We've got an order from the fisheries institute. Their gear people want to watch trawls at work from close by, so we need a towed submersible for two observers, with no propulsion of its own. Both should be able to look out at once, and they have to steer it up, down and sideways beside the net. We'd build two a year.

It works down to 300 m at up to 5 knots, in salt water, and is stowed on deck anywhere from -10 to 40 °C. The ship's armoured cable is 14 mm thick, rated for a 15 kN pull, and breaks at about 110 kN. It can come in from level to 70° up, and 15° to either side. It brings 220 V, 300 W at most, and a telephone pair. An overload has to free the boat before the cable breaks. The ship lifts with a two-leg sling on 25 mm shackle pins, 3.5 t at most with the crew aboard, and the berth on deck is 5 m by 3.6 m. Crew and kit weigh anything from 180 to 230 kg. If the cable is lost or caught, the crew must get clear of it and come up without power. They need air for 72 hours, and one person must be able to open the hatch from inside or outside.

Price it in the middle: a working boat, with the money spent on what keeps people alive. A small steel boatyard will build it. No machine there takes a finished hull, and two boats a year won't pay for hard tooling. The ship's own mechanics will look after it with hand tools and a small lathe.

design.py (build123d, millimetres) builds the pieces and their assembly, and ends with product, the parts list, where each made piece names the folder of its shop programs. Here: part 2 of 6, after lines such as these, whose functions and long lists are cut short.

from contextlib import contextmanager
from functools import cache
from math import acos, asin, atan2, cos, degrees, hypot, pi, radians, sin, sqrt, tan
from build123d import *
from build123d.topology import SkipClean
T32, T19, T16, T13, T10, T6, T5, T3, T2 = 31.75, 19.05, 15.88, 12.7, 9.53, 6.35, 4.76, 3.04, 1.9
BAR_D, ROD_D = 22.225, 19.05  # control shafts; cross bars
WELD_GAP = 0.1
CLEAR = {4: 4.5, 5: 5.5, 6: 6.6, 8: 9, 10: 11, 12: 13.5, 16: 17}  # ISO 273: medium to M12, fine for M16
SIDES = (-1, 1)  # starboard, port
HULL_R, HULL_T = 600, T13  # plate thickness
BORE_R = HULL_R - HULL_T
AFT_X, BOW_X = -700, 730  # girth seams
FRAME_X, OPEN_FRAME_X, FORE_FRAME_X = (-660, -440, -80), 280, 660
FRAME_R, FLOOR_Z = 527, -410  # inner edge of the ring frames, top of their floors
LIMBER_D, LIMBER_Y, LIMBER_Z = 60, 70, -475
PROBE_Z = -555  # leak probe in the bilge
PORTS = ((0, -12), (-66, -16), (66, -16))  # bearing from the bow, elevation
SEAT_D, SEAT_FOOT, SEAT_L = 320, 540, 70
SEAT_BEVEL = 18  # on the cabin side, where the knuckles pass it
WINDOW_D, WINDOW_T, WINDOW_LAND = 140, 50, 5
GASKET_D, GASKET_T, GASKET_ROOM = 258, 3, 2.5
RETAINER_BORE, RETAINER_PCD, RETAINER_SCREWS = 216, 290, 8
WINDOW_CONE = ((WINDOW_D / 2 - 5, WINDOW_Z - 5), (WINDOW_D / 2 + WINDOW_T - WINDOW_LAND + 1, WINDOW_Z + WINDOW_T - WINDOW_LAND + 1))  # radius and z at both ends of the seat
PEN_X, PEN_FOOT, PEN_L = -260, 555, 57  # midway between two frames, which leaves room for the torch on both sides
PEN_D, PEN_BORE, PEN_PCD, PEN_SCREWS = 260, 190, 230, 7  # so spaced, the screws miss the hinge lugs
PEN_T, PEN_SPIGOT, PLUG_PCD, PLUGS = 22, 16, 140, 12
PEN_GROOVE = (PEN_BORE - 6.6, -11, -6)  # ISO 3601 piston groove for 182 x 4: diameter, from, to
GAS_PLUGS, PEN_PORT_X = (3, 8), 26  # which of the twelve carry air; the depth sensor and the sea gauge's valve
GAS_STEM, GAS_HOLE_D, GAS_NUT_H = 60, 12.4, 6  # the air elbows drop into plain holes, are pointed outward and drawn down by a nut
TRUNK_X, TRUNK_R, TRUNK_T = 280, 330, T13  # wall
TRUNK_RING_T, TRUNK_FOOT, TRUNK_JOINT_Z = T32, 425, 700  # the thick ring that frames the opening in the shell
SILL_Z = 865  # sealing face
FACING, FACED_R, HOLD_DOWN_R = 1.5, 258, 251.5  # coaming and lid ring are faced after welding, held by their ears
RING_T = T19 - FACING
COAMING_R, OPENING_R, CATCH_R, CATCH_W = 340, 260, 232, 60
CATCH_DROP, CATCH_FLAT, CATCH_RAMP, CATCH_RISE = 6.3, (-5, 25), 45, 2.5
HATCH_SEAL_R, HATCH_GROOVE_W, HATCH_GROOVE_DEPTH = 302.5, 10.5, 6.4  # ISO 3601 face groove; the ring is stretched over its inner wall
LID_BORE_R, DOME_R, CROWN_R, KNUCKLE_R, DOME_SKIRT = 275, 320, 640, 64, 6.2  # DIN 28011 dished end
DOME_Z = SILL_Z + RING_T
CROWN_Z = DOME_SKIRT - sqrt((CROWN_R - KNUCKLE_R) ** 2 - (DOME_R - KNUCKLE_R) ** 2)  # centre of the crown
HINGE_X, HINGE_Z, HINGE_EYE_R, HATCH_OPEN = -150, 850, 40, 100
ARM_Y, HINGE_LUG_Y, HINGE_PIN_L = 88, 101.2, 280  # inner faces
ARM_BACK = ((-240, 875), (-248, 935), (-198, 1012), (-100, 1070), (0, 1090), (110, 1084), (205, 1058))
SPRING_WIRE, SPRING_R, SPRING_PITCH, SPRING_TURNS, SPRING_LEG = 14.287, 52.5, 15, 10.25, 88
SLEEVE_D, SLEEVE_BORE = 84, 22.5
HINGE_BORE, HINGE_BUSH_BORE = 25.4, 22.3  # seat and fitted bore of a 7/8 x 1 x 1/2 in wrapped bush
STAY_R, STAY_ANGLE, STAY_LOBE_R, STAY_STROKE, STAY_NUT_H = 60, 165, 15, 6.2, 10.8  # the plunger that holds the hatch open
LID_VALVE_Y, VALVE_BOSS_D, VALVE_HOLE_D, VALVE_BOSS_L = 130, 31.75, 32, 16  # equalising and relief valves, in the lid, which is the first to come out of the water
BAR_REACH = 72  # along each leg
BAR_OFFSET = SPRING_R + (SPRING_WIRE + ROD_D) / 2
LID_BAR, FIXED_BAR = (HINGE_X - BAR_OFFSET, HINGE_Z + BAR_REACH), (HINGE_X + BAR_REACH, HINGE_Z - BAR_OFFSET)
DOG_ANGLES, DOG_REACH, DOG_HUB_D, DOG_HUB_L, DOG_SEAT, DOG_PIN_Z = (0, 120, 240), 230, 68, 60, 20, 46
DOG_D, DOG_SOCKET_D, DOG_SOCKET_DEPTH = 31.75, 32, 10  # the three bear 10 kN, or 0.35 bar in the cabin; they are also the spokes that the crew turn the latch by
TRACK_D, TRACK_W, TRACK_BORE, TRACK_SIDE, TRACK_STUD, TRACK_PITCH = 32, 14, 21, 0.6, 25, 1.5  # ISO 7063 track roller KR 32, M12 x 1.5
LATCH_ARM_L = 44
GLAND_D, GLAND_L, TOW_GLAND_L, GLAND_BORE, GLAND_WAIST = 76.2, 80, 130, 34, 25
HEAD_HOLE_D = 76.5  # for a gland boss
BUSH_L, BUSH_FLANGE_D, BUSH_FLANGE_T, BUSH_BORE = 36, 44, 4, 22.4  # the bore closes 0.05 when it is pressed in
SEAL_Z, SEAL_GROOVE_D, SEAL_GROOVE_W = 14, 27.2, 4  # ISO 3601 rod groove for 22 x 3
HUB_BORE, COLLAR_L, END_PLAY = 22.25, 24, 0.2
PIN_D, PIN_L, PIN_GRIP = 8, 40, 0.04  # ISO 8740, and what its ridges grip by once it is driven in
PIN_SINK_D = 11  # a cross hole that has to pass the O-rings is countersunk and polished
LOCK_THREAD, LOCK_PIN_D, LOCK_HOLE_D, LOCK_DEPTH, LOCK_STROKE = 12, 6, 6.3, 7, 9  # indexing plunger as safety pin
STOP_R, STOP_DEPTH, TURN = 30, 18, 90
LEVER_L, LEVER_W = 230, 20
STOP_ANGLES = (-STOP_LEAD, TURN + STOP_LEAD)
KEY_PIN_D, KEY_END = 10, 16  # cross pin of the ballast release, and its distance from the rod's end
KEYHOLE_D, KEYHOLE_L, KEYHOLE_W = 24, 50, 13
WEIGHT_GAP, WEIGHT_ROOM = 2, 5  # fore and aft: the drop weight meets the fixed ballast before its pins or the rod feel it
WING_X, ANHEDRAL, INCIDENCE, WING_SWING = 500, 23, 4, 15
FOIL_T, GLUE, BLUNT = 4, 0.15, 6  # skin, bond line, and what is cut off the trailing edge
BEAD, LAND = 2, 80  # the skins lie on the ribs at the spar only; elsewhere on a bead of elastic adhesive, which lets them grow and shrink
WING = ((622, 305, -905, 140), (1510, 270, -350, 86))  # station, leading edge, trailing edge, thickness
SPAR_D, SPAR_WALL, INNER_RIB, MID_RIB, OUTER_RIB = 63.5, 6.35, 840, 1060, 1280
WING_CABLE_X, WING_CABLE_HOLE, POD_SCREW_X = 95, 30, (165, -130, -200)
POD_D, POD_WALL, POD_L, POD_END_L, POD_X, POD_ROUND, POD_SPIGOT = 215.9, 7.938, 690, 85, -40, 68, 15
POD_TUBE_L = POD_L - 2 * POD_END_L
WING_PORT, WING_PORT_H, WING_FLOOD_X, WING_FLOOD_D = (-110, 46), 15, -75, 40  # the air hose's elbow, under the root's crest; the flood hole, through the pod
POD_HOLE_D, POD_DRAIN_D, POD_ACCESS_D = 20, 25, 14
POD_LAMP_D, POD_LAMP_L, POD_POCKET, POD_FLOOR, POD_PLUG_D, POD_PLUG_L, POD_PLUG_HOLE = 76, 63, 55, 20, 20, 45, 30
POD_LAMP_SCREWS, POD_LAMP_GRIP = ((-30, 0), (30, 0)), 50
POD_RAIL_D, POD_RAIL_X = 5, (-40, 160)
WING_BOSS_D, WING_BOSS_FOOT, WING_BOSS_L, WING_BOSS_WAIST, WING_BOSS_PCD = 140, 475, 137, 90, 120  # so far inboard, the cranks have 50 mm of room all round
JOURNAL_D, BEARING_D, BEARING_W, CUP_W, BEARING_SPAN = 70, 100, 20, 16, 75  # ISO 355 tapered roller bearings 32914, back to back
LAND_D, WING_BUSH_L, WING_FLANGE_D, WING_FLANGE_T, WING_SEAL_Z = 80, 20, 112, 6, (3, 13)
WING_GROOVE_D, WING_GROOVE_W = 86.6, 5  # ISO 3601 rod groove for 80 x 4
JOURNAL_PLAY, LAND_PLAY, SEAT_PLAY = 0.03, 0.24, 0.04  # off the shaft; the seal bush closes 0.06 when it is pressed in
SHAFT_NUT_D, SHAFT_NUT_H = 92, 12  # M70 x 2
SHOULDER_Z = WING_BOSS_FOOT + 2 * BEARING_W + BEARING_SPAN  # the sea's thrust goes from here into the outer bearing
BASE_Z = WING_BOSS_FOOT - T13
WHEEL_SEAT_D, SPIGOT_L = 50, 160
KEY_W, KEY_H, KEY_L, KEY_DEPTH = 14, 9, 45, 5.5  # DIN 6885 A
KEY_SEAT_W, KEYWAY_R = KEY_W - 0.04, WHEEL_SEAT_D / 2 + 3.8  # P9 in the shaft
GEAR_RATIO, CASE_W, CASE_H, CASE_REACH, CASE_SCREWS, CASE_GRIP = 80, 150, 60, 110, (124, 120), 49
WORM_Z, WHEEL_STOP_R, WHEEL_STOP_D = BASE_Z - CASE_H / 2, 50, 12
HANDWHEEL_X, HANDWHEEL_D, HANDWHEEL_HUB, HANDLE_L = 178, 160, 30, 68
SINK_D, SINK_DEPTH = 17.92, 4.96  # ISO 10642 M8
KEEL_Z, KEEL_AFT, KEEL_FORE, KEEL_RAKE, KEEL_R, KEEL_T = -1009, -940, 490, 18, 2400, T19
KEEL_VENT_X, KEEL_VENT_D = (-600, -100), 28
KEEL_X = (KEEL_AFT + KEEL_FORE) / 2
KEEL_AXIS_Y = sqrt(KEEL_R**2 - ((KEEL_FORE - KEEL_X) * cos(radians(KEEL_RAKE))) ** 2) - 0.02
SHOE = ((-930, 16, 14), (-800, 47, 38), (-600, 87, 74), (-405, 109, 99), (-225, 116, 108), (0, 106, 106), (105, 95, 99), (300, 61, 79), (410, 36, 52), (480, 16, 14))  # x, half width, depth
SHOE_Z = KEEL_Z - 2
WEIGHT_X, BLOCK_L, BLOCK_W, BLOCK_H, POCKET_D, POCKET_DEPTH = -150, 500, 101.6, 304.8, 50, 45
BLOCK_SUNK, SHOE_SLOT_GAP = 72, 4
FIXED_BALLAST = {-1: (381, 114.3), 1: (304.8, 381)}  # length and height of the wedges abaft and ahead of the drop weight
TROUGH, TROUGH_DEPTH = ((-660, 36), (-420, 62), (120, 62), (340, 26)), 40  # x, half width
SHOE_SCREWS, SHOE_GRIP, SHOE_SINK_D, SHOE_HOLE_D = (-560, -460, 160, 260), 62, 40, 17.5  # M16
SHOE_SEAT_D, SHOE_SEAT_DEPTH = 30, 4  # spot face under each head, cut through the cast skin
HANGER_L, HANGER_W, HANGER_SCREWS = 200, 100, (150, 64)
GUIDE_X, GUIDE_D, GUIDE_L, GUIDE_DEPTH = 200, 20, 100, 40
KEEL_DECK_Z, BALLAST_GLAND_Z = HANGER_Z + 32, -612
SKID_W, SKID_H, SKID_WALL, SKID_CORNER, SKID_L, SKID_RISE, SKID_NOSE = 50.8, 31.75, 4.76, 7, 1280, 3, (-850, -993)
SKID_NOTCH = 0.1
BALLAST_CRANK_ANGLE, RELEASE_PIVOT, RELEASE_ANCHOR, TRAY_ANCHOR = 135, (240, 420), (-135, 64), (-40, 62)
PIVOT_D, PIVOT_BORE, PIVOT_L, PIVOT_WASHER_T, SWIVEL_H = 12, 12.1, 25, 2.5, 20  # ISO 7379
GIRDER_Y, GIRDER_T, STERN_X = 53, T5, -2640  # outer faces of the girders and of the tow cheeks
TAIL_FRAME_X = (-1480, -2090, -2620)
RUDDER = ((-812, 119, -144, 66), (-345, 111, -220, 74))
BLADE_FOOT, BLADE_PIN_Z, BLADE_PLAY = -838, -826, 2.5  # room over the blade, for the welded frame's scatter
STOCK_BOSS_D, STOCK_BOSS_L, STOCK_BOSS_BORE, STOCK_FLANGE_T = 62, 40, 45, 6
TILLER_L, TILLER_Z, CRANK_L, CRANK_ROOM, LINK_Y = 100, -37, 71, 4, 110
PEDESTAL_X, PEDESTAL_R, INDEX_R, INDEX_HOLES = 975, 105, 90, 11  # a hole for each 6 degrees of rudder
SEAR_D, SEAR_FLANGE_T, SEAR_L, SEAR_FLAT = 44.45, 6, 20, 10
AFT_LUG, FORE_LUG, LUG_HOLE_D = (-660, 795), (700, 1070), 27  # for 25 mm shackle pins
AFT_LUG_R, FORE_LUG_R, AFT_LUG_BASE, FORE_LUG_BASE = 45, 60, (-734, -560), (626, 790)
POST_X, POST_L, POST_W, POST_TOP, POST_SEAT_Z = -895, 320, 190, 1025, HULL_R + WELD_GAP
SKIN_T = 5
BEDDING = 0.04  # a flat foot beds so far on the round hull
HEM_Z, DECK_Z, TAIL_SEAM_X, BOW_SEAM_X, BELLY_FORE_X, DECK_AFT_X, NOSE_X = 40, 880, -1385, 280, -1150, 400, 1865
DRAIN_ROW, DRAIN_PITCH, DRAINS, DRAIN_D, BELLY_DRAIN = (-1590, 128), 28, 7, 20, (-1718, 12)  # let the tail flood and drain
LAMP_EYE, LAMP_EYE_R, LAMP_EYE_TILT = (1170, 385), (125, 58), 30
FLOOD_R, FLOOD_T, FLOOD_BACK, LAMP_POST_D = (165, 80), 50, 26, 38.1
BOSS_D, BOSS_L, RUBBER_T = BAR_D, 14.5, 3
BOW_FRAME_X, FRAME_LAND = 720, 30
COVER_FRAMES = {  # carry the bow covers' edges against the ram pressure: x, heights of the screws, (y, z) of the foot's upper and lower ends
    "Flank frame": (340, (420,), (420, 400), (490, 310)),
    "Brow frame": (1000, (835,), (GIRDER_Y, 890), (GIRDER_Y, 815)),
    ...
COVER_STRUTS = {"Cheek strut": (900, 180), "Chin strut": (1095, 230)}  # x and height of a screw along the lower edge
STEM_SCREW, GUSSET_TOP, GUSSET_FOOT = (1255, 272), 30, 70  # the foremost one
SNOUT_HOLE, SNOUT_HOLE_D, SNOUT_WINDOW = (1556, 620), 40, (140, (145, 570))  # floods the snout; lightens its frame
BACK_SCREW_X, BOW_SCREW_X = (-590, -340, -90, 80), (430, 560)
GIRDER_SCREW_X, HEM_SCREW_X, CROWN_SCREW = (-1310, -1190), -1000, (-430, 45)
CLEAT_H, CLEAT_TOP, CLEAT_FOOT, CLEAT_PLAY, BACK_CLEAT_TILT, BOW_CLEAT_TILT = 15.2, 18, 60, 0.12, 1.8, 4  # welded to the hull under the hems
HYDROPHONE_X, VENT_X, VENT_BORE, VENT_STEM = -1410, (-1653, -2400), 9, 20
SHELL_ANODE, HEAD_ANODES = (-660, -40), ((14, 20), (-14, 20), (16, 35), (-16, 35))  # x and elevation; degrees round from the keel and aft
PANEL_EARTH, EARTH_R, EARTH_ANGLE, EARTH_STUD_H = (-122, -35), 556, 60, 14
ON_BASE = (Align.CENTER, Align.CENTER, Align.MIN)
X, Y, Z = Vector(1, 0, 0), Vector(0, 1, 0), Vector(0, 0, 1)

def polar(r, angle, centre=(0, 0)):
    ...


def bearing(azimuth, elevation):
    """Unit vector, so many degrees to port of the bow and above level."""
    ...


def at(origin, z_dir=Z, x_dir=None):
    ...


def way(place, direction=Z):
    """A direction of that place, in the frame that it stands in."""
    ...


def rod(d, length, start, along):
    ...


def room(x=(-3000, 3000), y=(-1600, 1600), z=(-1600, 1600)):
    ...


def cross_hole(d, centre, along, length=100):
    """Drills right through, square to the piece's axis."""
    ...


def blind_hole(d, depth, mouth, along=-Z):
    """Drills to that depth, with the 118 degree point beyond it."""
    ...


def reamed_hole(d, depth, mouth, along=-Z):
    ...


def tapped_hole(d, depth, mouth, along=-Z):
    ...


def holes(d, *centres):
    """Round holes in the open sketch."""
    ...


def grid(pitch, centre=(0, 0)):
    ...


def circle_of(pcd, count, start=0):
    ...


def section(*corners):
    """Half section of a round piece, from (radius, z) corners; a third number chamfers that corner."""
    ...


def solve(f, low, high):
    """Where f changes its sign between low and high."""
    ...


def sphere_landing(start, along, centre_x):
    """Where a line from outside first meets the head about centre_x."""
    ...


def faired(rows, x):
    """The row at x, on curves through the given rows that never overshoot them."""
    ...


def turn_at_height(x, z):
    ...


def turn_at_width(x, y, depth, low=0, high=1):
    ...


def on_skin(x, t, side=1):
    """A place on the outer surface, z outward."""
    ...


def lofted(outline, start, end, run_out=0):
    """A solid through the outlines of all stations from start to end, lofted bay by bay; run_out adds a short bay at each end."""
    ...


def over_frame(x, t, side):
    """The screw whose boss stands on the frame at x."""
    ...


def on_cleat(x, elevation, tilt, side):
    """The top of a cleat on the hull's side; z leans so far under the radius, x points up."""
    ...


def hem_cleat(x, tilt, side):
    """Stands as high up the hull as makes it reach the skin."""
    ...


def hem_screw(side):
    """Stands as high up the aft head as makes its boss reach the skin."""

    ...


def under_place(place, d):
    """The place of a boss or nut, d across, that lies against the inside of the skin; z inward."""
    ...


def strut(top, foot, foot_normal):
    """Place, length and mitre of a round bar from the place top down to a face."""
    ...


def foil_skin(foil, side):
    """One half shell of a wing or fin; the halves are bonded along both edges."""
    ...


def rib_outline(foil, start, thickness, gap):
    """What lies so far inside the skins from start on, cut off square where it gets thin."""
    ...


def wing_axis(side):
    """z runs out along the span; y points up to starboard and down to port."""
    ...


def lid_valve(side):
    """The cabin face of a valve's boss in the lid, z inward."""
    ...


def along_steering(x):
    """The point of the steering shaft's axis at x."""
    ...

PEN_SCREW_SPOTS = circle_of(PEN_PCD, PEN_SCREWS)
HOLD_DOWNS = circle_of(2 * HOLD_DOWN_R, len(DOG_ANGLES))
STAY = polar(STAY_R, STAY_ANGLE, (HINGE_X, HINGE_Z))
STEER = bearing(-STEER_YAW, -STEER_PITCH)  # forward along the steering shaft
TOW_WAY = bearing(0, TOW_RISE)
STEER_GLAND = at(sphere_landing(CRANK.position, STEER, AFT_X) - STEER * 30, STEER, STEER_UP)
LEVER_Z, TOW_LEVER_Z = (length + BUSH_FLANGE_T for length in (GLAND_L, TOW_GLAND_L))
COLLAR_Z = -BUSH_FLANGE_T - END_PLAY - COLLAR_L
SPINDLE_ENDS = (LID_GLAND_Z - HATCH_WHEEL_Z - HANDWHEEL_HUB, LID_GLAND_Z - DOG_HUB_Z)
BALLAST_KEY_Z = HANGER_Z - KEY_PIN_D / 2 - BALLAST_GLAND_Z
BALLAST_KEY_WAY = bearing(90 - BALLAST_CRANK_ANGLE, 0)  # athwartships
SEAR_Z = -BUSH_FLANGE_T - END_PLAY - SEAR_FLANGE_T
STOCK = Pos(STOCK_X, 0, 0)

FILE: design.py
WING_RIBS = {"root": (WING[0][0], T10), "inner": (INNER_RIB, T5), "mid": (MID_RIB, T6), "outer": (OUTER_RIB, T5), "tip": (WING[1][0] - T10, T10)}  # station, thickness
STOCK_BEARINGS = [  # the origin lies under the bush's flange, z points out of the boss
    STOCK * Pos(0, 0, TILLER_Z - STOCK_FLANGE_T),
    STOCK * Pos(0, 0, RUDDER[1][0] + STOCK_FLANGE_T + BLADE_PLAY) * Rot(180, 0, 0),
    STOCK * Pos(0, 0, BLADE_FOOT - STOCK_FLANGE_T - END_PLAY),
]
BRIDGE_Z = (TILLER_Z - 32, RUDDER[1][0] + 26)
POST_FOOT_Z = POST_SEAT_Z + T10
POST_H = POST_TOP - POST_FOOT_Z - T10 - T19

# Screws through the fairings, and what they stand on
TAIL_SCREWS = [over_frame(x, t, side) for x in TAIL_FRAME_X for t in (turn_at_height(x, HEM_Z + 30), 0.62) for side in SIDES]
BELLY_SCREWS = {side: [over_frame(x, t, side) for x in TAIL_FRAME_X for t in (0.02, -0.52)] for side in SIDES}
BACK_CLEATS = {side: [hem_cleat(x, BACK_CLEAT_TILT, side) for x in BACK_SCREW_X] for side in SIDES}
BOW_CLEATS = {side: [hem_cleat(x, BOW_CLEAT_TILT, side) for x in BOW_SCREW_X] for side in SIDES}
OVER_CLEAT = Pos(0, 0, SKIN_T + CLEAT_PLAY + 0.03)
GIRDER_SCREWS = {side: [on_skin(x, turn_at_width(x, GIRDER_Y - GIRDER_T / 2, 0), side) for x in GIRDER_SCREW_X] for side in SIDES}
CROWN_SCREWS = {side: on_skin(CROWN_SCREW[0], turn_at_width(*CROWN_SCREW, 0), side) for side in SIDES}
HEM_SCREWS = {side: hem_screw(side) for side in SIDES}
BACK_SCREWS = {side: [*(cleat * OVER_CLEAT for cleat in BACK_CLEATS[side]), HEM_SCREWS[side]] for side in SIDES}
SPINE_SCREWS = {side: [*GIRDER_SCREWS[side], CROWN_SCREWS[side]] for side in SIDES}
FRAME_SCREWS = {side: [over_frame(x, turn_at_height(x, z), side) for x, heights, *_ in COVER_FRAMES.values() for z in heights] for side in SIDES}
STRUT_SCREWS = {side: {name: on_skin(x, turn_at_height(x, z), side) for name, (x, z) in COVER_STRUTS.items()} for side in SIDES}
STEM_SCREWS = {side: on_skin(STEM_SCREW[0], turn_at_height(*STEM_SCREW), side) for side in SIDES}
BOW_FRAME_SCREWS = {side: [over_frame(BOW_FRAME_X, turn_at_height(BOW_FRAME_X, z), side) for z in (480, 740, DECK_Z - 40)] for side in SIDES}
BOW_SCREWS = {side: [*(cleat * OVER_CLEAT for cleat in BOW_CLEATS[side]), *BOW_FRAME_SCREWS[side], *FRAME_SCREWS[side], *STRUT_SCREWS[side].values(), STEM_SCREWS[side]] for side in SIDES}
DECK_SCREWS = [p for side in SIDES for p in (over_frame(BOW_FRAME_X, turn_at_height(BOW_FRAME_X, DECK_Z + 40), side), *(on_skin(x, turn_at_width(x, GIRDER_Y - T13 / 2, 0), side) for x in (900, 1080)))]
BOSSED_SCREWS = [*TAIL_SCREWS, *BELLY_SCREWS[-1], *BELLY_SCREWS[1], *BOW_FRAME_SCREWS[-1], *BOW_FRAME_SCREWS[1], *FRAME_SCREWS[-1], *FRAME_SCREWS[1], *DECK_SCREWS]
TAIL_FITTINGS = [on_skin(x, 1) for x in (HYDROPHONE_X, *VENT_X)]
FITTING_LIFTS = (0.35, 0.15, 0)  # the crown is hollow under the first two
TAIL_DRAINS = [on_skin(x, turn_at_height(x, DRAIN_ROW[1]), side) for x in (DRAIN_ROW[0] + DRAIN_PITCH * k for k in range(DRAINS)) for side in SIDES]
BELLY_DRAINS = {side: [on_skin(BELLY_DRAIN[0], turn_at_height(*BELLY_DRAIN), side)] for side in SIDES}
SNOUT_DRAINS = {side: [on_skin(SNOUT_HOLE[0], turn_at_height(*SNOUT_HOLE), side)] for side in SIDES}
ANODE_CLEATS = [on_cleat(*SHELL_ANODE, BACK_CLEAT_TILT, side) for side in SIDES]
ANODE_BOSSES = [at(X * AFT_X + out * (HULL_R + BOSS_L), out) for round_, aft in HEAD_ANODES for out in [-X * sin(radians(aft)) + bearing(90, round_ - 90) * cos(radians(aft))]]


def crown_strut(side):
    top = under_place(CROWN_SCREWS[side], BAR_D)
    foot = top.position + way(top) * solve(lambda reach: hypot(*tuple(top.position + way(top) * reach)[1:]) - HULL_R + BEDDING, 0, 300)
    return strut(top, foot, Vector(0, foot.Y, foot.Z).normalized())


def cover_strut(name, side):
    top = under_place(STRUT_SCREWS[side][name], BAR_D)
    foot = sphere_landing(top.position, way(top), BOW_X) + way(top) * BEDDING
    return strut(top, foot, (foot - X * BOW_X).normalized())


def stem_gusset(side):
    """Stands square to both its boss and the bow head: y runs in along the boss from its foot, x toward the head's centre."""
    foot = under_place(STEM_SCREWS[side], BOSS_D) * Pos(0, 0, BOSS_L)
    inward, toward = way(foot), X * BOW_X - foot.position
    along = (toward - inward * toward.dot(inward)).normalized()
    return at(foot.position, along.cross(inward), along), Vector(toward.dot(along), toward.dot(inward))


def flood_lamp(side):
    """The back of the lamp behind the snout's eye, z outward."""
    eye = on_skin(LAMP_EYE[0], turn_at_height(*LAMP_EYE), side)
    slant = bearing(0, LAMP_EYE_TILT)
    return at(eye.position - way(eye) * (FLOOD_BACK + FLOOD_T), way(eye), (slant - Y * (slant.dot(way(eye)) / way(eye).Y)).normalized())


def lamp_post(side):
    top = flood_lamp(side)
    foot = sphere_landing(top.position, -way(top), BOW_X)
    return strut(top, foot, (foot - X * BOW_X).normalized())


# ---------------------------------------------------------------- pressure hull
def shell_half(side, openings):
    """Half of the cylinder, cut flat and rolled."""
    girth = Edge.make_circle(BORE_R, Plane((AFT_X, 0, 0), x_dir=Y * side, z_dir=X), 0, 180)
    bore = Face.extrude(girth, X * (BOW_X - AFT_X)).cut(*openings).face()
    with BuildPart() as shell:
        thicken(bore, HULL_T, normal_override=Z * side)
    return shell.part


def make_upper_shell():
    return shell_half(1, [rod(2 * (TRUNK_R + WELD_GAP), 700, (TRUNK_X, 0, 0), Z), rod(PEN_D + 2 * WELD_GAP, 700, (PEN_X, 0, 0), Z)])


def make_lower_shell():
    bosses = [rod(WING_BOSS_D + 2 * WELD_GAP, 700, (WING_X, 0, 0), way(wing_axis(side))) for side in SIDES]
    return shell_half(-1, [*bosses, rod(GLAND_D + 2 * WELD_GAP, 700, (WEIGHT_X, 0, 0), -Z)])


def head(side, openings):
    """A hemisphere about the origin, its pole forward (1) or aft (-1), laid out in eight gores."""
    plane, pole = Plane((0, 0, 0), x_dir=Y, z_dir=Z * -side), Axis.X
    meridians = [Edge.make_circle(r, plane, a, a + 45) for r in (HULL_R, BORE_R) for a in (0, 45)]
    rim = Edge.make_line((0, BORE_R, 0), (0, HULL_R, 0))
    with SkipClean(), BuildPart() as dome:
        add(Solid(Shell([Face.revolve(edge.rotate(pole, 45 * k), 45, pole) for edge in (*meridians, rim) for k in range(8)])), clean=False)
        add(openings, mode=Mode.SUBTRACT, clean=False)
    return dome.part


def make_bow_head():
    ports = [rod(SEAT_D, 700, (0, 0, 0), bearing(*p)) for p in PORTS]
    return head(1, [*ports, rod(HEAD_HOLE_D, 700, (0, 0, 0), TOW_WAY)])


def make_aft_head():
    return head(-1, [rod(HEAD_HOLE_D, 100, STEER_GLAND.position - X * AFT_X, STEER)])


def frame_outline():
    with BuildSketch() as ring:
        Circle(FRAME_R)
        with Locations((0, FLOOR_Z)):
            Rectangle(2 * HULL_R, HULL_R, align=(Align.CENTER, Align.MAX), mode=Mode.SUBTRACT)
        cabin = ring.sketch
        Circle(BORE_R - 0.1)
        add(cabin, mode=Mode.SUBTRACT)
        holes(LIMBER_D, (-LIMBER_Y, LIMBER_Z), (LIMBER_Y, LIMBER_Z))
        holes(30, (0, -BORE_R))  # lets the bilge drain
    return ring.sketch


def make_ring_frame():
    with BuildPart() as frame:
        extrude(frame_outline(), T13)
        with Locations((0, PROBE_Z, T13)):
            Hole(6 / 2)  # for a leak probe
    return frame.part


def make_open_frame():
    """The frame under the hatch: its horns are notched round the foot of the trunk's ring."""
    with BuildPart() as frame:
        extrude(frame_outline(), T13)
        add(room(x=(-TRUNK_R - WELD_GAP, TRUNK_R + WELD_GAP), y=(TRUNK_FOOT - WELD_GAP, HULL_R)), mode=Mode.SUBTRACT)
    return frame.part


def make_fore_frame():
    """Notched for the steering shaft; it also carries the earth stud."""
    _, y, z = along_steering(FORE_FRAME_X)
    with BuildPart() as frame:
        with BuildSketch():
            add(frame_outline())
            SlotCenterPoint((y, z + 20), (y, z), 32, mode=Mode.SUBTRACT)
            holes(6, polar(EARTH_R, EARTH_ANGLE))
        extrude(amount=T13)
    return frame.part


def make_window_seat(spare=0):
    """spare: what the cone is left full by until the seat is welded in."""
    outer, ((lip, low), (rim, high)), top = SEAT_D / 2 - WELD_GAP, WINDOW_CONE, SEAT_L - GASKET_ROOM
    with BuildPart() as seat:
        revolve(section((lip, 0, 6), (outer, 0, SEAT_BEVEL), (outer, SEAT_L, 1), (GASKET_D / 2 + 0.2, SEAT_L), (GASKET_D / 2 + 0.2, top), (rim, top, 0.5), (rim, high + spare), (lip, low + spare)), Axis.Z)
        for x, y in circle_of(RETAINER_PCD, RETAINER_SCREWS):
            tapped_hole(8, 16, (x, y, SEAT_L))
    return seat.part


def make_window():
    rim = WINDOW_D / 2 + WINDOW_T - WINDOW_LAND
    with BuildPart() as window:
        revolve(section((0, 0), (WINDOW_D / 2, 0), (rim, WINDOW_T - WINDOW_LAND), (rim, WINDOW_T), (0, WINDOW_T)), Axis.Z)
    return window.part


def flat_ring(outside, inside, thickness, hole=0, centres=()):
    with BuildPart() as ring:
        with BuildSketch():
            Circle(outside / 2)
            holes(inside, (0, 0))
            if hole:
                holes(hole, *centres)
        extrude(amount=thickness)
    return ring.part


def bent(corners, thickness, radius, width):
    """A strip whose outer face runs through (x, z) corners, turning left; y is its width."""
    with BuildSketch(Plane.XZ) as profile:
        with BuildLine():
            FilletPolyline(*corners, radius=radius + thickness)
            offset(amount=thickness, side=Side.LEFT)
        make_face()
    with BuildPart() as strip:
        extrude(profile.sketch, width / 2, both=True)
    return strip.part


def make_window_gasket():
    return flat_ring(GASKET_D, RETAINER_BORE, GASKET_T)


def make_window_retainer():
    return flat_ring(SEAT_D, RETAINER_BORE, T13, CLEAR[8], circle_of(RETAINER_PCD, RETAINER_SCREWS))


def make_penetrator_seat(spare=0):
    """The plate's O-ring seals in the upper part of its bore."""
    bore, relief = PEN_BORE / 2 - spare, PEN_L - PEN_SPIGOT - 4
    with BuildPart() as seat:
        revolve(section((PEN_BORE / 2 + 1, 0, 1), (PEN_D / 2, 0, 1), (PEN_D / 2, PEN_L, 1), (bore, PEN_L, 2 + spare), (bore, relief), (PEN_BORE / 2 + 1, relief)), Axis.Z)
        for x, y in PEN_SCREW_SPOTS:
            tapped_hole(8, 16, (x, y, PEN_L))
    return seat.part


def make_penetrator_plate():
    spigot, (groove, low, high) = PEN_BORE / 2 - 0.05, PEN_GROOVE
    with BuildPart() as plate:
        revolve(section((0, -PEN_SPIGOT), (spigot, -PEN_SPIGOT, 1), (spigot, low), (groove / 2, low), (groove / 2, high), (spigot, high), (spigot, 0), (PEN_D / 2, 0), (PEN_D / 2, PEN_T, 1), (0, PEN_T)), Axis.Z)
        with Locations((0, 0, PEN_T)):
            with Locations(*PEN_SCREW_SPOTS):
                Hole(CLEAR[8] / 2)
            ways = circle_of(PLUG_PCD, PLUGS, 15)
            with Locations(*(p for k, p in enumerate(ways) if k not in GAS_PLUGS), *circle_of(2 * PEN_PORT_X, 2)):
                Hole(12 / 2)
            with Locations(*(ways[k] for k in GAS_PLUGS)):
                Hole(GAS_HOLE_D / 2)
    return plate.part


def make_aft_lug():
    """Its foot follows the hull's crown."""
    eye, radius, base = AFT_LUG, AFT_LUG_R, AFT_LUG_BASE
    with BuildPart() as plate:
        with BuildSketch():
            Polygon((base[0], 500), (base[1], 500), (base[1], eye[1] - 70), polar(radius, 25, eye), polar(radius, 165, eye), (base[0], eye[1] - 70), align=None)
            with Locations(eye):
                Circle(radius)
            with Locations(((AFT_X + BOW_X) / 2, 0)):
                SlotCenterToCenter(BOW_X - AFT_X, 2 * HULL_R, mode=Mode.SUBTRACT)
            holes(LUG_HOLE_D, eye)
        extrude(amount=T19)
    return plate.part


def make_fore_lug():
    """Keeps its full breadth above the deck."""
    (aft, fore), top = FORE_LUG_BASE, FORE_LUG[1] + FORE_LUG_R
    with BuildPart() as plate:
        with BuildSketch() as outline:
            Polygon((aft, 500), (fore, 500), (fore, top), (aft, top), align=None)
            fillet(outline.vertices().group_by(Axis.Y)[-1], FORE_LUG_R)
            with Locations(((AFT_X + BOW_X) / 2, 0)):
                SlotCenterToCenter(BOW_X - AFT_X, 2 * HULL_R, mode=Mode.SUBTRACT)
            holes(LUG_HOLE_D, FORE_LUG)
        extrude(amount=T19)
    return plate.part


# ---------------------------------------------------------------- trunk and hatch
def make_trunk_ring():
    return tube(2 * TRUNK_R, TRUNK_RING_T, 0, TRUNK_JOINT_Z - TRUNK_FOOT)


def make_trunk():
    return tube(2 * TRUNK_R, TRUNK_T, 0, SILL_Z - RING_T - TRUNK_JOINT_Z)


def hatch_ring(outside, inside):
    """Faced on top; its three ears keep the plate's thickness."""
    with BuildPart() as ring:
        with BuildSketch():
            Circle(outside)
            Circle(inside, mode=Mode.SUBTRACT)
            with PolarLocations(CATCH_R + T13, len(DOG_ANGLES)):
                RectangleRounded(40, CATCH_W, 5, align=(Align.MIN, Align.CENTER))
            holes(CLEAR[6], *HOLD_DOWNS)
        extrude(amount=T19)
        with BuildSketch(Plane.XY.offset(T19)):
            Circle(outside + 1)
            Circle(FACED_R, mode=Mode.SUBTRACT)
        extrude(amount=-FACING, mode=Mode.SUBTRACT)
    return ring.part


def make_coaming():
    ring = hatch_ring(COAMING_R, OPENING_R)
    with BuildPart() as coaming:
        add(ring)
        with BuildSketch(Plane.XY.offset(RING_T)):
            Circle(HATCH_SEAL_R + HATCH_GROOVE_W / 2)
            Circle(HATCH_SEAL_R - HATCH_GROOVE_W / 2, mode=Mode.SUBTRACT)
        extrude(amount=-HATCH_GROOVE_DEPTH, mode=Mode.SUBTRACT)
    return coaming.part


def make_catch():
    """Its ramp draws the dog's roller, and the lid with it, down on the seal; it is set for height from the sealing face, then welded."""
    foot, (near, far) = -RING_T - CATCH_DROP, CATCH_FLAT
    with BuildPart() as catch:
        with BuildSketch() as outline:
            Polygon((near - CATCH_RAMP, foot + CATCH_RISE), (near, foot), (far, foot), (far, -4), (near - CATCH_RAMP, -4), align=None)
            fillet([v for v in outline.vertices() if abs(v.X - near) > 1], 4)
        extrude(amount=T13)
    return catch.part


def make_lid_ring():
    return hatch_ring(TRUNK_R, LID_BORE_R)


def dome_line(depth):
    """Skirt, knuckle and crown of the lid, so deep under its outer face."""
    knuckle, turn = (DOME_R - KNUCKLE_R, DOME_SKIRT), degrees(acos((DOME_R - KNUCKLE_R) / (CROWN_R - KNUCKLE_R)))
    with BuildLine() as line:
        Line((DOME_R - depth, 0), (DOME_R - depth, DOME_SKIRT))
        CenterArc(knuckle, KNUCKLE_R - depth, 0, turn)
        CenterArc((0, CROWN_Z), CROWN_R - depth, turn, degrees(acos((GLAND_D / 2 + WELD_GAP) / (CROWN_R - depth))) - turn)
    return line.wire()


def make_lid_dome():
    outer, inner = dome_line(0), dome_line(T10)
    half = Plane.XZ * Face(Wire([*outer.edges(), *inner.edges(), *(Edge.make_line(outer @ k, inner @ k) for k in (0, 1))]))
    with SkipClean(), BuildPart() as dome:
        add(Solid(Shell([Face.revolve(edge.rotate(Axis.Z, 90 * k), 90, Axis.Z) for edge in half.edges() for k in range(4)])), clean=False)
        add([rod(VALVE_HOLE_D, 2 * CROWN_R, Z * CROWN_Z, -way(lid_valve(side))) for side in SIDES], mode=Mode.SUBTRACT, clean=False)
    return dome.part


def make_valve_boss():
    return flat_ring(VALVE_BOSS_D, 12, VALVE_BOSS_L)


def make_hinge_arm():
    crown, crown_r = (TRUNK_X, DOME_Z + CROWN_Z), sqrt(CROWN_R**2 - ARM_Y**2)
    toe, heel = polar(crown_r, 96, crown), polar(crown_r, 110, crown)
    with BuildPart() as arm:
        with BuildSketch():
            with BuildLine():
                back = Spline(*ARM_BACK)
                Line(back @ 1, toe)
                RadiusArc(toe, heel, -crown_r)
                throat = Spline(heel, (-5, 1000), (-75, 955), polar(HINGE_EYE_R, -10, (HINGE_X, HINGE_Z)))
                eye = RadiusArc(throat @ 1, polar(HINGE_EYE_R, -130, (HINGE_X, HINGE_Z)), HINGE_EYE_R)
                Line(eye @ 1, back @ 0)
            make_face()
            holes(HINGE_BORE, (HINGE_X, HINGE_Z))
            holes(ROD_D + 2 * WELD_GAP, LID_BAR)
            holes(LOCK_HOLE_D, polar(STAY_R, STAY_ANGLE - HATCH_OPEN, (HINGE_X, HINGE_Z)))
        extrude(amount=T13)
    return arm.part


def make_hinge_lug():
    """Its horn stops the lid's cross bar at the open end, and its lobe carries the plunger that then holds the lid."""
    hinge, wall = (HINGE_X, HINGE_Z), TRUNK_X - sqrt(TRUNK_R**2 - HINGE_LUG_Y**2)
    angle = degrees(atan2(BAR_REACH, -BAR_OFFSET)) + HATCH_OPEN
    root, horn = (polar(ROD_D / 2, angle + 90, polar(r, angle, hinge)) for r in (20, 112))
    under = SILL_Z - RING_T - WELD_GAP
    with BuildPart() as plate:
        with BuildSketch():
            Polygon((wall, 742), (wall, under), (TRUNK_X - COAMING_R, under), polar(HINGE_EYE_R, 60, hinge), root, horn, (horn[0] + 25, 742), align=None)
            with Locations(hinge):
                Circle(HINGE_EYE_R)
            SlotCenterPoint(polar(STAY_R / 2, STAY_ANGLE, hinge), STAY, 2 * STAY_LOBE_R)
            holes(HINGE_BORE, hinge)
            holes(LOCK_THREAD, STAY)
            holes(ROD_D + 2 * WELD_GAP, FIXED_BAR)
        extrude(amount=T13)
    return plate.part


def sunk_hole(z, along=Y):
    """A cross hole for a pin, with no edge that could shave an O-ring."""
    cross_hole(PIN_D, (0, 0, z), along)
    for side in SIDES:
        add(Solid.make_cone(PIN_SINK_D / 2, 0, PIN_SINK_D / 2, Plane(origin=Z * z + along * (side * BAR_D / 2), z_dir=along * -side)), mode=Mode.SUBTRACT)


def round_bar(d, length, start=0, pins=(), edge=0, sunk=()):
    """A length of bright bar along z, with (diameter, z, direction) cross holes, and countersunk ones at each z of sunk."""
    with BuildPart() as bar:
        with Locations((0, 0, start)):
            Cylinder(d / 2, length, align=ON_BASE)
        if edge:
            chamfer(bar.edges().filter_by(GeomType.CIRCLE), edge)
        for size, z, along in pins:
            cross_hole(size, (0, 0, z), along)
        for z in sunk:
            sunk_hole(z)
    return bar.part


def make_spring_bar():
    return round_bar(ROD_D, 2 * (HINGE_LUG_Y + T13), -HINGE_LUG_Y - T13)


HINGE_COLLAR_Y = HINGE_LUG_Y + T13 + END_PLAY


def make_hinge_pin():
    return round_bar(BAR_D, HINGE_PIN_L, -HINGE_PIN_L / 2, [(PIN_D, side * (HINGE_COLLAR_Y + COLLAR_L / 2), Y) for side in SIDES], 1)


def make_spring_sleeve():
    bore, end = SLEEVE_BORE / 2, ARM_Y - 0.5
    with BuildPart() as sleeve:
        revolve(section((bore, -end, 1), (SLEEVE_D / 2, -end, 2), (SLEEVE_D / 2, end, 2), (bore, end, 1)), Axis.Z)
    return sleeve.part


SPRING_H = SPRING_PITCH * SPRING_TURNS
SPRING_TIPS = (Vector(SPRING_LEG, -SPRING_R, SPRING_H / 2), Vector(-SPRING_R, SPRING_LEG, -SPRING_H / 2))


def make_hatch_spring():
    """Torsion spring about z; shutting the lid winds it tighter."""
    with BuildPart() as spring:
        Cylinder(SPRING_R + SPRING_WIRE / 2, SPRING_H + SPRING_PITCH)  # the coil is drawn as its envelope
        Cylinder(SPRING_R - SPRING_WIRE / 2, SPRING_H + SPRING_PITCH, mode=Mode.SUBTRACT)
        add([rod(SPRING_WIRE - 0.02, SPRING_LEG, tip, along) for tip, along in zip(SPRING_TIPS, (-X, -Y))])
    return spring.part

def make_latch_spindle():
    pins = [SPINDLE_ENDS[0] + HANDWHEEL_HUB / 2, COLLAR_Z + COLLAR_L / 2, LEVER_Z + T19 / 2, SPINDLE_ENDS[1] - DOG_PIN_Z]
    return round_bar(BAR_D, SPINDLE_ENDS[1] - SPINDLE_ENDS[0], SPINDLE_ENDS[0], edge=1, sunk=pins)


def make_dog_hub():
    with BuildPart() as hub:
        revolve(section((HUB_BORE / 2, 0, 0.5), (DOG_HUB_D / 2, 0, 1), (DOG_HUB_D / 2, DOG_HUB_L, 1), (HUB_BORE / 2, DOG_HUB_L, 0.5)), Axis.Z)
        cross_hole(PIN_D, (0, 0, DOG_PIN_Z), X)
        for angle in DOG_ANGLES:
            blind_hole(DOG_SOCKET_D, DOG_SOCKET_DEPTH, (*polar(DOG_HUB_D / 2, angle), DOG_SEAT), -bearing(angle, 0))
    return hub.part


def make_dog():
    """Its outer end is reamed 12 H7 for the shank of the track roller's stud, and tapped beyond."""
    root = DOG_HUB_D / 2 - DOG_SOCKET_DEPTH
    bar = round_bar(DOG_D, DOG_REACH - root, root, edge=2)
    with BuildPart() as dog:
        add(bar)
        blind_hole(12 - TRACK_PITCH, TRACK_STUD + 5 * TRACK_PITCH, (0, 0, DOG_REACH))
        add(rod(12, TRACK_STUD + 2 * TRACK_PITCH, (0, 0, DOG_REACH), -Z), mode=Mode.SUBTRACT)
    return dog.part


# ---------------------------------------------------------------- glands and levers
def gland_boss(length, waist, spare):
    """Bored for a bush at each end; its cabin face takes two stop pins and the safety pin."""
    bore = GLAND_BORE / 2 - spare
    middle = [(bore, length - BUSH_L - 2), (waist / 2, length - BUSH_L - 2), (waist / 2, BUSH_L + 2), (bore, BUSH_L + 2)] if waist else []
    with BuildPart() as boss:
        revolve(section((bore, 0, 0.5 + spare), (GLAND_D / 2, 0, 1), (GLAND_D / 2, length, 1), (bore, length, 0.5 + spare), *middle), Axis.Z)
        for angle in STOP_ANGLES:
            reamed_hole(PIN_D, STOP_DEPTH + 2, (*polar(STOP_R, angle), length))
        blind_hole(LOCK_HOLE_D, LOCK_DEPTH + 3, (STOP_R, 0, length))
    return boss.part


def make_gland_boss(spare=0):
    return gland_boss(GLAND_L, 0, spare)


def make_tow_gland_boss(spare=0):
    """Long enough to leave room for a hand between its lever and the bow head."""
    return gland_boss(TOW_GLAND_L, GLAND_WAIST, spare)


def bush(bore, outside, length, flange_d, flange_t, grooves=()):
    """A flanged bush, flange on z = 0; grooves: diameter, width and depth below the flange of each O-ring's groove."""
    r = bore / 2
    seals = [corner for d, width, z in grooves for corner in ((r, width / 2 - z), (d / 2, width / 2 - z), (d / 2, -width / 2 - z), (r, -width / 2 - z))]
    with BuildPart() as part:
        revolve(section((r, -length, 0.5), (outside / 2, -length, 0.5), (outside / 2, 0), (flange_d / 2, 0), (flange_d / 2, flange_t, 0.5), (r, flange_t, 0.5), *seals), Axis.Z)
    return part.part


def make_gland_bush():
    return bush(BUSH_BORE, GLAND_BORE + 0.06, BUSH_L, BUSH_FLANGE_D, BUSH_FLANGE_T, [(SEAL_GROOVE_D, SEAL_GROOVE_W, SEAL_Z)])


def make_collar():
    with BuildPart() as collar:
        revolve(section((HUB_BORE / 2, 0, 0.5), (BUSH_FLANGE_D / 2, 0, 1), (BUSH_FLANGE_D / 2, COLLAR_L, 1), (HUB_BORE / 2, COLLAR_L, 0.5)), Axis.Z)
        cross_hole(PIN_D, (0, 0, COLLAR_L / 2), Y)
    return collar.part


def lever(length, width, hub_d, bore, eye, eye_x, pin=PIN_D):
    """An arm along x, pinned across its hub."""
    with BuildPart() as arm:
        with BuildSketch() as outline:
            Circle(hub_d / 2)
            SlotCenterPoint((length / 2, 0), (length, 0), width)
            fillet([v for v in outline.vertices() if 0 < v.X < length / 2 and abs(v.Y) > 1], 3)
            holes(bore, (0, 0))
            holes(eye, (eye_x, 0))
        extrude(amount=T19)
        cross_hole(pin, (0, 0, T19 / 2), Y)
    return arm.part


def make_hand_lever():
    return lever(LEVER_L, LEVER_W, BUSH_FLANGE_D, HUB_BORE, LOCK_THREAD, STOP_R)


def make_latch_arm():
    """Carries the detent, and meets the stop pins."""
    return lever(LATCH_ARM_L, LEVER_W, BUSH_FLANGE_D, HUB_BORE, LOCK_THREAD, STOP_R)


def make_steering_lever():
    return lever(LEVER_L, LEVER_W, BUSH_FLANGE_D, HUB_BORE, LOCK_THREAD, INDEX_R)


def make_release_lever():
    """Its tail draws the ballast release's cable."""
    with BuildPart() as arm:
        with BuildSketch() as outline:
            Circle(BUSH_FLANGE_D / 2)
            SlotCenterPoint(((LEVER_L - CRANK_L) / 2, 0), (LEVER_L, 0), LEVER_W)
            fillet([v for v in outline.vertices() if abs(v.X) < STOP_R and abs(v.Y) > 1], 3)
            holes(PIVOT_BORE, (0, 0))
            holes(LOCK_THREAD, (STOP_R, 0))
            holes(8, (-CRANK_L, 0))
        extrude(amount=T19)
    return arm.part


def make_release_bracket():
    """Stands on edge in the bow head; the lever's pivot lies at the origin."""
    with BuildPart() as bracket:
        with BuildSketch() as outline:
            Polygon((50, -200), (50, 45), (RELEASE_ANCHOR[0] + 20, RELEASE_ANCHOR[1] + 25), (-300, RELEASE_ANCHOR[1] + 25), (-300, -200), align=None)
            fillet([v for v in outline.vertices() if v.X > 0 and v.Y > 0], 25)
            with Locations(RELEASE_PIVOT):
                Circle(sqrt(BORE_R**2 - T13**2) - 0.02, mode=Mode.INTERSECT)
            holes(10, (0, 0))
            holes(PIN_D, *(polar(STOP_R, angle) for angle in STOP_ANGLES))
            holes(LOCK_HOLE_D, (STOP_R, 0))
            holes(8, RELEASE_ANCHOR)
        extrude(amount=T13)
    return bracket.part


def make_ballast_rod():
    start = BALLAST_KEY_Z - KEY_END
    return round_bar(BAR_D, LEVER_Z + T19 + 2 - start, start, [(KEY_PIN_D, BALLAST_KEY_Z, BALLAST_KEY_WAY)], 1, (COLLAR_Z + COLLAR_L / 2, LEVER_Z + T19 / 2))


def tow_rod_blank():
    """Its head is of one piece with it, so that the sea can't push it in."""
    head, shank, tip, end = SEAR_D / 2, BAR_D / 2, SEAR_Z - SEAR_L, TOW_LEVER_Z + T19 + 2
    return turned((0, tip), (head, tip, 0.5), (head, SEAR_Z + SEAR_FLANGE_T, 0.5), (shank, SEAR_Z + SEAR_FLANGE_T), (shank, end, 1), (0, end))


def make_tow_rod():
    """The hook's tail rests on the half moon at its end, and falls past it after a quarter turn. None of the tow's pull runs along the rod."""
    blank = tow_rod_blank()
    with BuildPart() as sear:
        add(blank)
        add(room(y=(-SEAR_D, SEAR_FLAT), z=(SEAR_Z - SEAR_L, SEAR_Z)), mode=Mode.SUBTRACT)
        sunk_hole(TOW_LEVER_Z + T19 / 2)
    return sear.part


# ---------------------------------------------------------------- wings
def make_wing_boss(spare=0):
    """The two bearings' cups bear on its waist."""
    bore, waist, (inner, outer) = BEARING_D / 2 - spare, WING_BOSS_WAIST / 2, (BEARING_W, BEARING_W + BEARING_SPAN)
    with BuildPart() as boss:
        revolve(section((bore, 0, 1 + spare), (WING_BOSS_D / 2, 0, 1), (WING_BOSS_D / 2, WING_BOSS_L, 1), (bore, WING_BOSS_L, 1 + spare), (bore, outer), (waist, outer), (waist, inner), (bore, inner)), Axis.Z)
        for x, y in circle_of(WING_BOSS_PCD, 4, 45):
            tapped_hole(8, 16, (x, y, 0), Z)
    return boss.part


def make_wing_bush():
    """Carries the two seals, outboard of the bearings."""
    return bush(LAND_D, BEARING_D + 0.08, WING_BUSH_L, WING_FLANGE_D, WING_FLANGE_T, [(WING_GROOVE_D, WING_GROOVE_W, z) for z in WING_SEAL_Z])


SHAFT_END_Z, SHAFT_THREAD_Z = BASE_Z - CASE_H + 2, (BASE_Z + 0.2, WING_BOSS_FOOT + 2)


def make_wing_shaft():
    seat, journal, land, spigot = (WHEEL_SEAT_D - SEAT_PLAY) / 2, (JOURNAL_D - JOURNAL_PLAY) / 2, (LAND_D - LAND_PLAY) / 2, SPAR_D / 2 - SPAR_WALL - 0.2
    root = WING[0][0]
    with BuildPart() as shaft:
        revolve(section((0, SHAFT_END_Z), (seat, SHAFT_END_Z, 1), (seat, SHAFT_THREAD_Z[0]), (journal, SHAFT_THREAD_Z[0], 1.4), (journal, SHOULDER_Z), (land, SHOULDER_Z, 1.5), (land, root, 0.5), (spigot, root), (spigot, root + SPIGOT_L, 2), (0, root + SPIGOT_L)), Axis.Z)
        with BuildSketch(Plane((WHEEL_SEAT_D / 2 - KEY_DEPTH, 0, WORM_Z), x_dir=Z, z_dir=X)):
            SlotOverall(KEY_L, KEY_SEAT_W)
        extrude(amount=KEY_H, mode=Mode.SUBTRACT)
    return shaft.part


def tube(d, wall, start, end, bolts=()):
    """A length of tube along z, with (diameter, z, direction) cross holes."""
    with BuildPart() as length:
        with BuildSketch(Plane.XY.offset(start)):
            Circle(d / 2)
            Circle(d / 2 - wall, mode=Mode.SUBTRACT)
        extrude(amount=end - start)
        for size, z, along in bolts:
            cross_hole(size, (0, 0, z), along)
    return length.part


def make_wing_spar():
    return tube(SPAR_D, SPAR_WALL, WING[0][0], WING[1][0] - T10)


def rib(foil, start, thickness, *openings):
    """openings: (diameter, x) of the spar's hole and the flood holes."""
    outline, lands = (rib_outline(foil, start, thickness, gap) for gap in (BEAD, GLUE))
    with BuildPart() as plate:
        with BuildSketch():
            add(lands)
            Rectangle(LAND, HULL_R, mode=Mode.INTERSECT)
            add(outline)
            for d, x in openings:
                holes(d, (x, 0))
        extrude(amount=thickness)
    return plate.part


def wing_rib(which, *openings, centre=SPAR_D + 2 * WELD_GAP):
    return rib(WING, *WING_RIBS[which], (centre, 0), (WING_CABLE_HOLE, WING_CABLE_X), *openings)


def make_wing_root_rib():
    """The tank's end wall, tapped for the cable's gland and the air hose's elbow; to port it is turned over."""
    plate = rib(WING, *WING_RIBS["root"], (SPAR_D + 2 * WELD_GAP, 0), (16, WING_CABLE_X))
    with BuildPart() as wall:
        add(plate)
        cross_hole(12, (*WING_PORT, 0), Z)
    return wall.part


def make_wing_inner_rib():
    return wing_rib("inner", (50, 185), (70, -140), (60, -290), (40, -430))


def make_wing_mid_rib():
    return wing_rib("mid", (40, 180), (60, -120), (50, -240), (30, -360))


def make_wing_outer_rib():
    return wing_rib("outer", (30, 175), (50, -110), (40, -220))


def make_wing_tip_rib():
    return wing_rib("tip", (WING_FLOOD_D, WING_FLOOD_X), *((8, x) for x in POD_SCREW_X), centre=POD_HOLE_D)


def make_pod_rail():
    """Two of them on the tip rib keep the pod from rocking on its screws."""
    return round_bar(POD_RAIL_D, POD_RAIL_X[1] - POD_RAIL_X[0], POD_RAIL_X[0])


def make_wing_skin_a():
    return foil_skin(WING, 1)


def make_wing_skin_b():
    return foil_skin(WING, -1)


def make_pod_tube():
    """Along x, with the wing's tip toward -z; its screws go in through the drain holes opposite."""
    with BuildPart() as pod:
        with BuildSketch(Plane.YZ):
            Circle(POD_D / 2)
            Circle(POD_D / 2 - POD_WALL, mode=Mode.SUBTRACT)
        extrude(amount=POD_TUBE_L / 2, both=True)
        for d, x in ((POD_HOLE_D, 0), (POD_HOLE_D, WING_CABLE_X), (WING_FLOOD_D, WING_FLOOD_X), *((CLEAR[8], x) for x in POD_SCREW_X)):
            add(rod(d, POD_D, (x - POD_X, 0, 0), -Z), mode=Mode.SUBTRACT)
        add([rod(POD_ACCESS_D, POD_D, (x - POD_X, 0, 0), Z) for x in POD_SCREW_X], mode=Mode.SUBTRACT)
    return pod.part


def pod_end(inside):
    spigot = POD_D / 2 - POD_WALL - 0.2
    outline = section((spigot - 10, -POD_SPIGOT), (spigot, -POD_SPIGOT, 1), (spigot, 0), (POD_D / 2, 0), (POD_D / 2, POD_END_L), *inside)
    with BuildPart() as end:
        revolve(outline, Axis.Z)
        fillet(end.edges().group_by(Axis.Z)[-1].sort_by(SortBy.LENGTH)[-1], POD_ROUND)
    return end.part


def make_pod_nose():
    """The lamp is screwed to the floor of its pocket, and draws its plug out through the hole."""
    floor, pocket, plug = POD_END_L - POD_POCKET, POD_LAMP_D / 2 + 0.5, POD_PLUG_HOLE / 2
    blank = pod_end([(pocket, POD_END_L), (pocket, floor), (plug, floor), (plug, floor - POD_FLOOR), (75, floor - POD_FLOOR)])
    with BuildPart() as nose:
        add(blank)
        add([rod(6, POD_FLOOR, (*p, floor), -Z) for p in POD_LAMP_SCREWS], mode=Mode.SUBTRACT)
    return nose.part


def make_pod_tail():
    return pod_end([(POD_DRAIN_D / 2, POD_END_L), (POD_DRAIN_D / 2, POD_END_L - 14), (50, POD_END_L - 14), (85, POD_END_L - 50)])  # the hole floods and drains the pod


def make_drive_plate():
    """Carries the gearbox on the boss's cabin face."""
    with BuildPart() as plate:
        with BuildSketch():
            RectangleRounded(CASE_W, CASE_W, 12)
            holes(SHAFT_NUT_D + 4, (0, 0))
            holes(10, *grid(CASE_SCREWS[::-1]))
        extrude(amount=T13)
        with Locations(*((*p, T13) for p in circle_of(WING_BOSS_PCD, 4, 45))):
            CounterSinkHole(CLEAR[8] / 2, SINK_D / 2, counter_sink_angle=90)
    return plate.part


# ---------------------------------------------------------------- keel, skid and drop weight
def keel_axis(side):
    """The raked axis about which that side plate is rolled."""
    return Plane((KEEL_X, -side * KEEL_AXIS_Y, KEEL_Z), x_dir=Y * side, z_dir=bearing(0, 90 - KEEL_RAKE))


def keel_side(side):
    rake, top = tan(radians(KEEL_RAKE)), 600
    with BuildSketch(Plane.XZ) as profile:
        Polygon((KEEL_AFT, KEEL_Z), (KEEL_FORE, KEEL_Z), (KEEL_FORE + top * rake, KEEL_Z + top), (KEEL_AFT + top * rake, KEEL_Z + top), align=None)
        with Locations(SKID_NOSE):
            with Locations(Rot(0, 0, -SKID_RISE) * Pos(1.5, SKID_H / 2 + SKID_NOTCH)):
                Rectangle(200, 100, align=(Align.MAX, Align.MAX), mode=Mode.SUBTRACT)  # takes the skid's nose
    axis = keel_axis(side)
    wall = Face.extrude(Edge.make_circle(KEEL_R, axis.offset(-400), -20, 20), axis.z_dir * 1400)
    hull = [rod(2 * (HULL_R + WELD_GAP), BOW_X - AFT_X, (AFT_X, 0, 0), X), Pos(AFT_X, 0, 0) * Solid.make_sphere(HULL_R + 0.5).rotate(Axis.Y, 90)]
    vents = [rod(KEEL_VENT_D, 400, (x, -200, -HULL_R), Y) for x in KEEL_VENT_X]  # no air stays in the keel
    inner = (wall & extrude(profile.sketch, 300, both=True)).face().cut(*hull, *vents).face()
    with BuildPart() as plate:
        thicken(inner, KEEL_T, normal_override=Y * side)
    return plate.part


def make_port_keel_plate():
    return keel_side(1)


def make_starboard_keel_plate():
    return keel_side(-1)


def keel_room(x, z):
    """Half the width between the side plates."""
    along = (x - KEEL_X - (z - KEEL_Z) * tan(radians(KEEL_RAKE))) * cos(radians(KEEL_RAKE))
    return sqrt(KEEL_R**2 - along**2) - KEEL_AXIS_Y - WELD_GAP


def make_keel_deck():
    """Ties the side plates together, and keeps the drop weight from turning with its key."""

    def edge(x, side):
        return x, side * min(keel_room(WEIGHT_X + x, z) for z in (KEEL_DECK_Z, KEEL_DECK_Z + T6))

    with BuildPart() as deck:
        with BuildSketch():
            with BuildLine():
                arcs = [ThreePointArc(*(edge(x, side) for x in (-BLOCK_L / 2, 0, BLOCK_L / 2))) for side in SIDES]
                for k in (0, 1):
                    Line(arcs[0] @ k, arcs[1] @ k)
            make_face()
            holes(60, (0, 0), (-120, 0), (120, 0))
            with Locations((-GUIDE_X, 0), (GUIDE_X, 0)):
                SlotCenterToCenter(2 * WEIGHT_ROOM, GUIDE_D + 1, mode=Mode.SUBTRACT)
        extrude(amount=T6)
    return deck.part


def wedge_cut(end):
    """Of the fixed ballast at that end: its middle, its half width there, and how that grows with x and with z. Three corners of each flank lie on the side plate."""
    length, height = FIXED_BALLAST[end]
    near = WEIGHT_X + end * (BLOCK_L / 2 + WEIGHT_GAP)
    far = near + end * length
    edge = near if end > 0 else far
    along, up = (keel_room(far, SHOE_Z) - keel_room(near, SHOE_Z)) / (far - near), (keel_room(edge, SHOE_Z + height) - keel_room(edge, SHOE_Z)) / height
    return Vector((near + far) / 2, 0, SHOE_Z + height / 2), (keel_room(near, SHOE_Z) + keel_room(far, SHOE_Z) + up * height) / 2, along, up


def ballast_wedge(end):
    """Keeps the boat upright once the drop weight has gone; it is that weight's abutment, and the shoe is screwed to its foot."""
    (length, height), (middle, half, along, up) = FIXED_BALLAST[end], wedge_cut(end)
    with BuildPart() as wedge:
        with Locations(middle):
            Box(length, 4 * half, height)
        for side in SIDES:
            split(bisect_by=Plane(middle + Y * side * half, z_dir=(along, -side, up)), keep=Keep.TOP)
        for x in (x for x in SHOE_SCREWS if end * (x - WEIGHT_X) > 0):
            tapped_hole(16, 32, (x, 0, SHOE_Z), Z)
    return wedge.part


def make_aft_ballast():
    return ballast_wedge(-1)


def make_fore_ballast():
    return ballast_wedge(1)


def shoe_body():
    """The keel's shoe as cast; the mould parts at z = 0, and the slot widens downward."""

    def outline(x):
        half, depth = faired(SHOE, x)
        bilges = [Edge.make_bezier((x, s * half, 0), (x, s * (half - 0.04 * depth), -0.6 * depth), (x, s * 0.6 * half, -depth), (x, 0, -depth)) for s in SIDES]
        return Wire([*bilges, Edge.make_line((x, -half, 0), (x, half, 0))])

    shoe = lofted(outline, SHOE[0][0], SHOE[-1][0])
    recess = Cone(SHOE_SINK_D / 2, SHOE_SINK_D / 2 + 4, 80, align=ON_BASE)  # for a screw's head
    recess = fillet(recess.edges().sort_by(Axis.Z)[0], 3)
    with BuildPart() as solid:
        add(shoe)
        with BuildSketch(Plane.XY.offset(1)):
            with Locations((WEIGHT_X, 0)):
                RectangleRounded(BLOCK_L + 2 * SHOE_SLOT_GAP, BLOCK_W + 2 * SHOE_SLOT_GAP, SHOE_SLOT_GAP + 2)
        extrude(amount=-120, taper=-1.5, mode=Mode.SUBTRACT)
        add([Pos(x, 0, -SHOE_GRIP - SHOE_SEAT_DEPTH) * FLIP * recess for x in SHOE_SCREWS], mode=Mode.SUBTRACT)
    return solid.part


def shoe_trough():
    """Keeps the casting's wall even; it is drawn on past the parting, as its core's print."""
    with BuildPart() as trough:
        with BuildSketch() as mouth:
            Polygon(*((x, -y) for x, y in TROUGH), *TROUGH[::-1], align=None)
            fillet(mouth.vertices(), 20)
        extrude(mouth.sketch, -TROUGH_DEPTH, taper=3)
        fillet(trough.edges().group_by(Axis.Z)[0], 4)
        extrude(mouth.sketch, 30, taper=3)
    return trough.part


def make_keel_shoe():
    solid, trough = shoe_body(), shoe_trough()
    with BuildPart() as shoe:
        add(solid)
        add(trough, mode=Mode.SUBTRACT)
        add([rod(SHOE_HOLE_D, SHOE_GRIP, (x, 0, 0), -Z) for x in SHOE_SCREWS], mode=Mode.SUBTRACT)
        add([rod(SHOE_SEAT_D, SHOE_SEAT_DEPTH, (x, 0, -SHOE_GRIP), -Z) for x in SHOE_SCREWS], mode=Mode.SUBTRACT)
    return shoe.part


def make_drop_weight():
    """The release key turns in its pocket."""
    with BuildPart() as weight:
        Box(BLOCK_L, BLOCK_W, BLOCK_H, align=ON_BASE)
        blind_hole(POCKET_D, POCKET_DEPTH, (0, 0, BLOCK_H))
        for x, y in grid(HANGER_SCREWS):
            tapped_hole(12, 26, (x, y, BLOCK_H))
        for side in SIDES:
            reamed_hole(GUIDE_D, GUIDE_DEPTH + 2, (side * GUIDE_X, 0, BLOCK_H))
    return weight.part


def make_weight_hanger():
    with BuildPart() as hanger:
        with BuildSketch():
            RectangleRounded(HANGER_L, HANGER_W, 15)
            SlotCenterToCenter(2 * WEIGHT_ROOM, KEYHOLE_D, mode=Mode.SUBTRACT)
            SlotOverall(KEYHOLE_L, KEYHOLE_W, mode=Mode.SUBTRACT)
            holes(CLEAR[12], *grid(HANGER_SCREWS))
        extrude(amount=T13)
    return hanger.part


def make_skid():
    with BuildPart() as skid:
        with BuildSketch(Plane.YZ):
            RectangleRounded(SKID_W, SKID_H, SKID_CORNER)
            RectangleRounded(SKID_W - 2 * SKID_WALL, SKID_H - 2 * SKID_WALL, SKID_CORNER - SKID_WALL, mode=Mode.SUBTRACT)
        extrude(amount=SKID_L)
    return skid.part
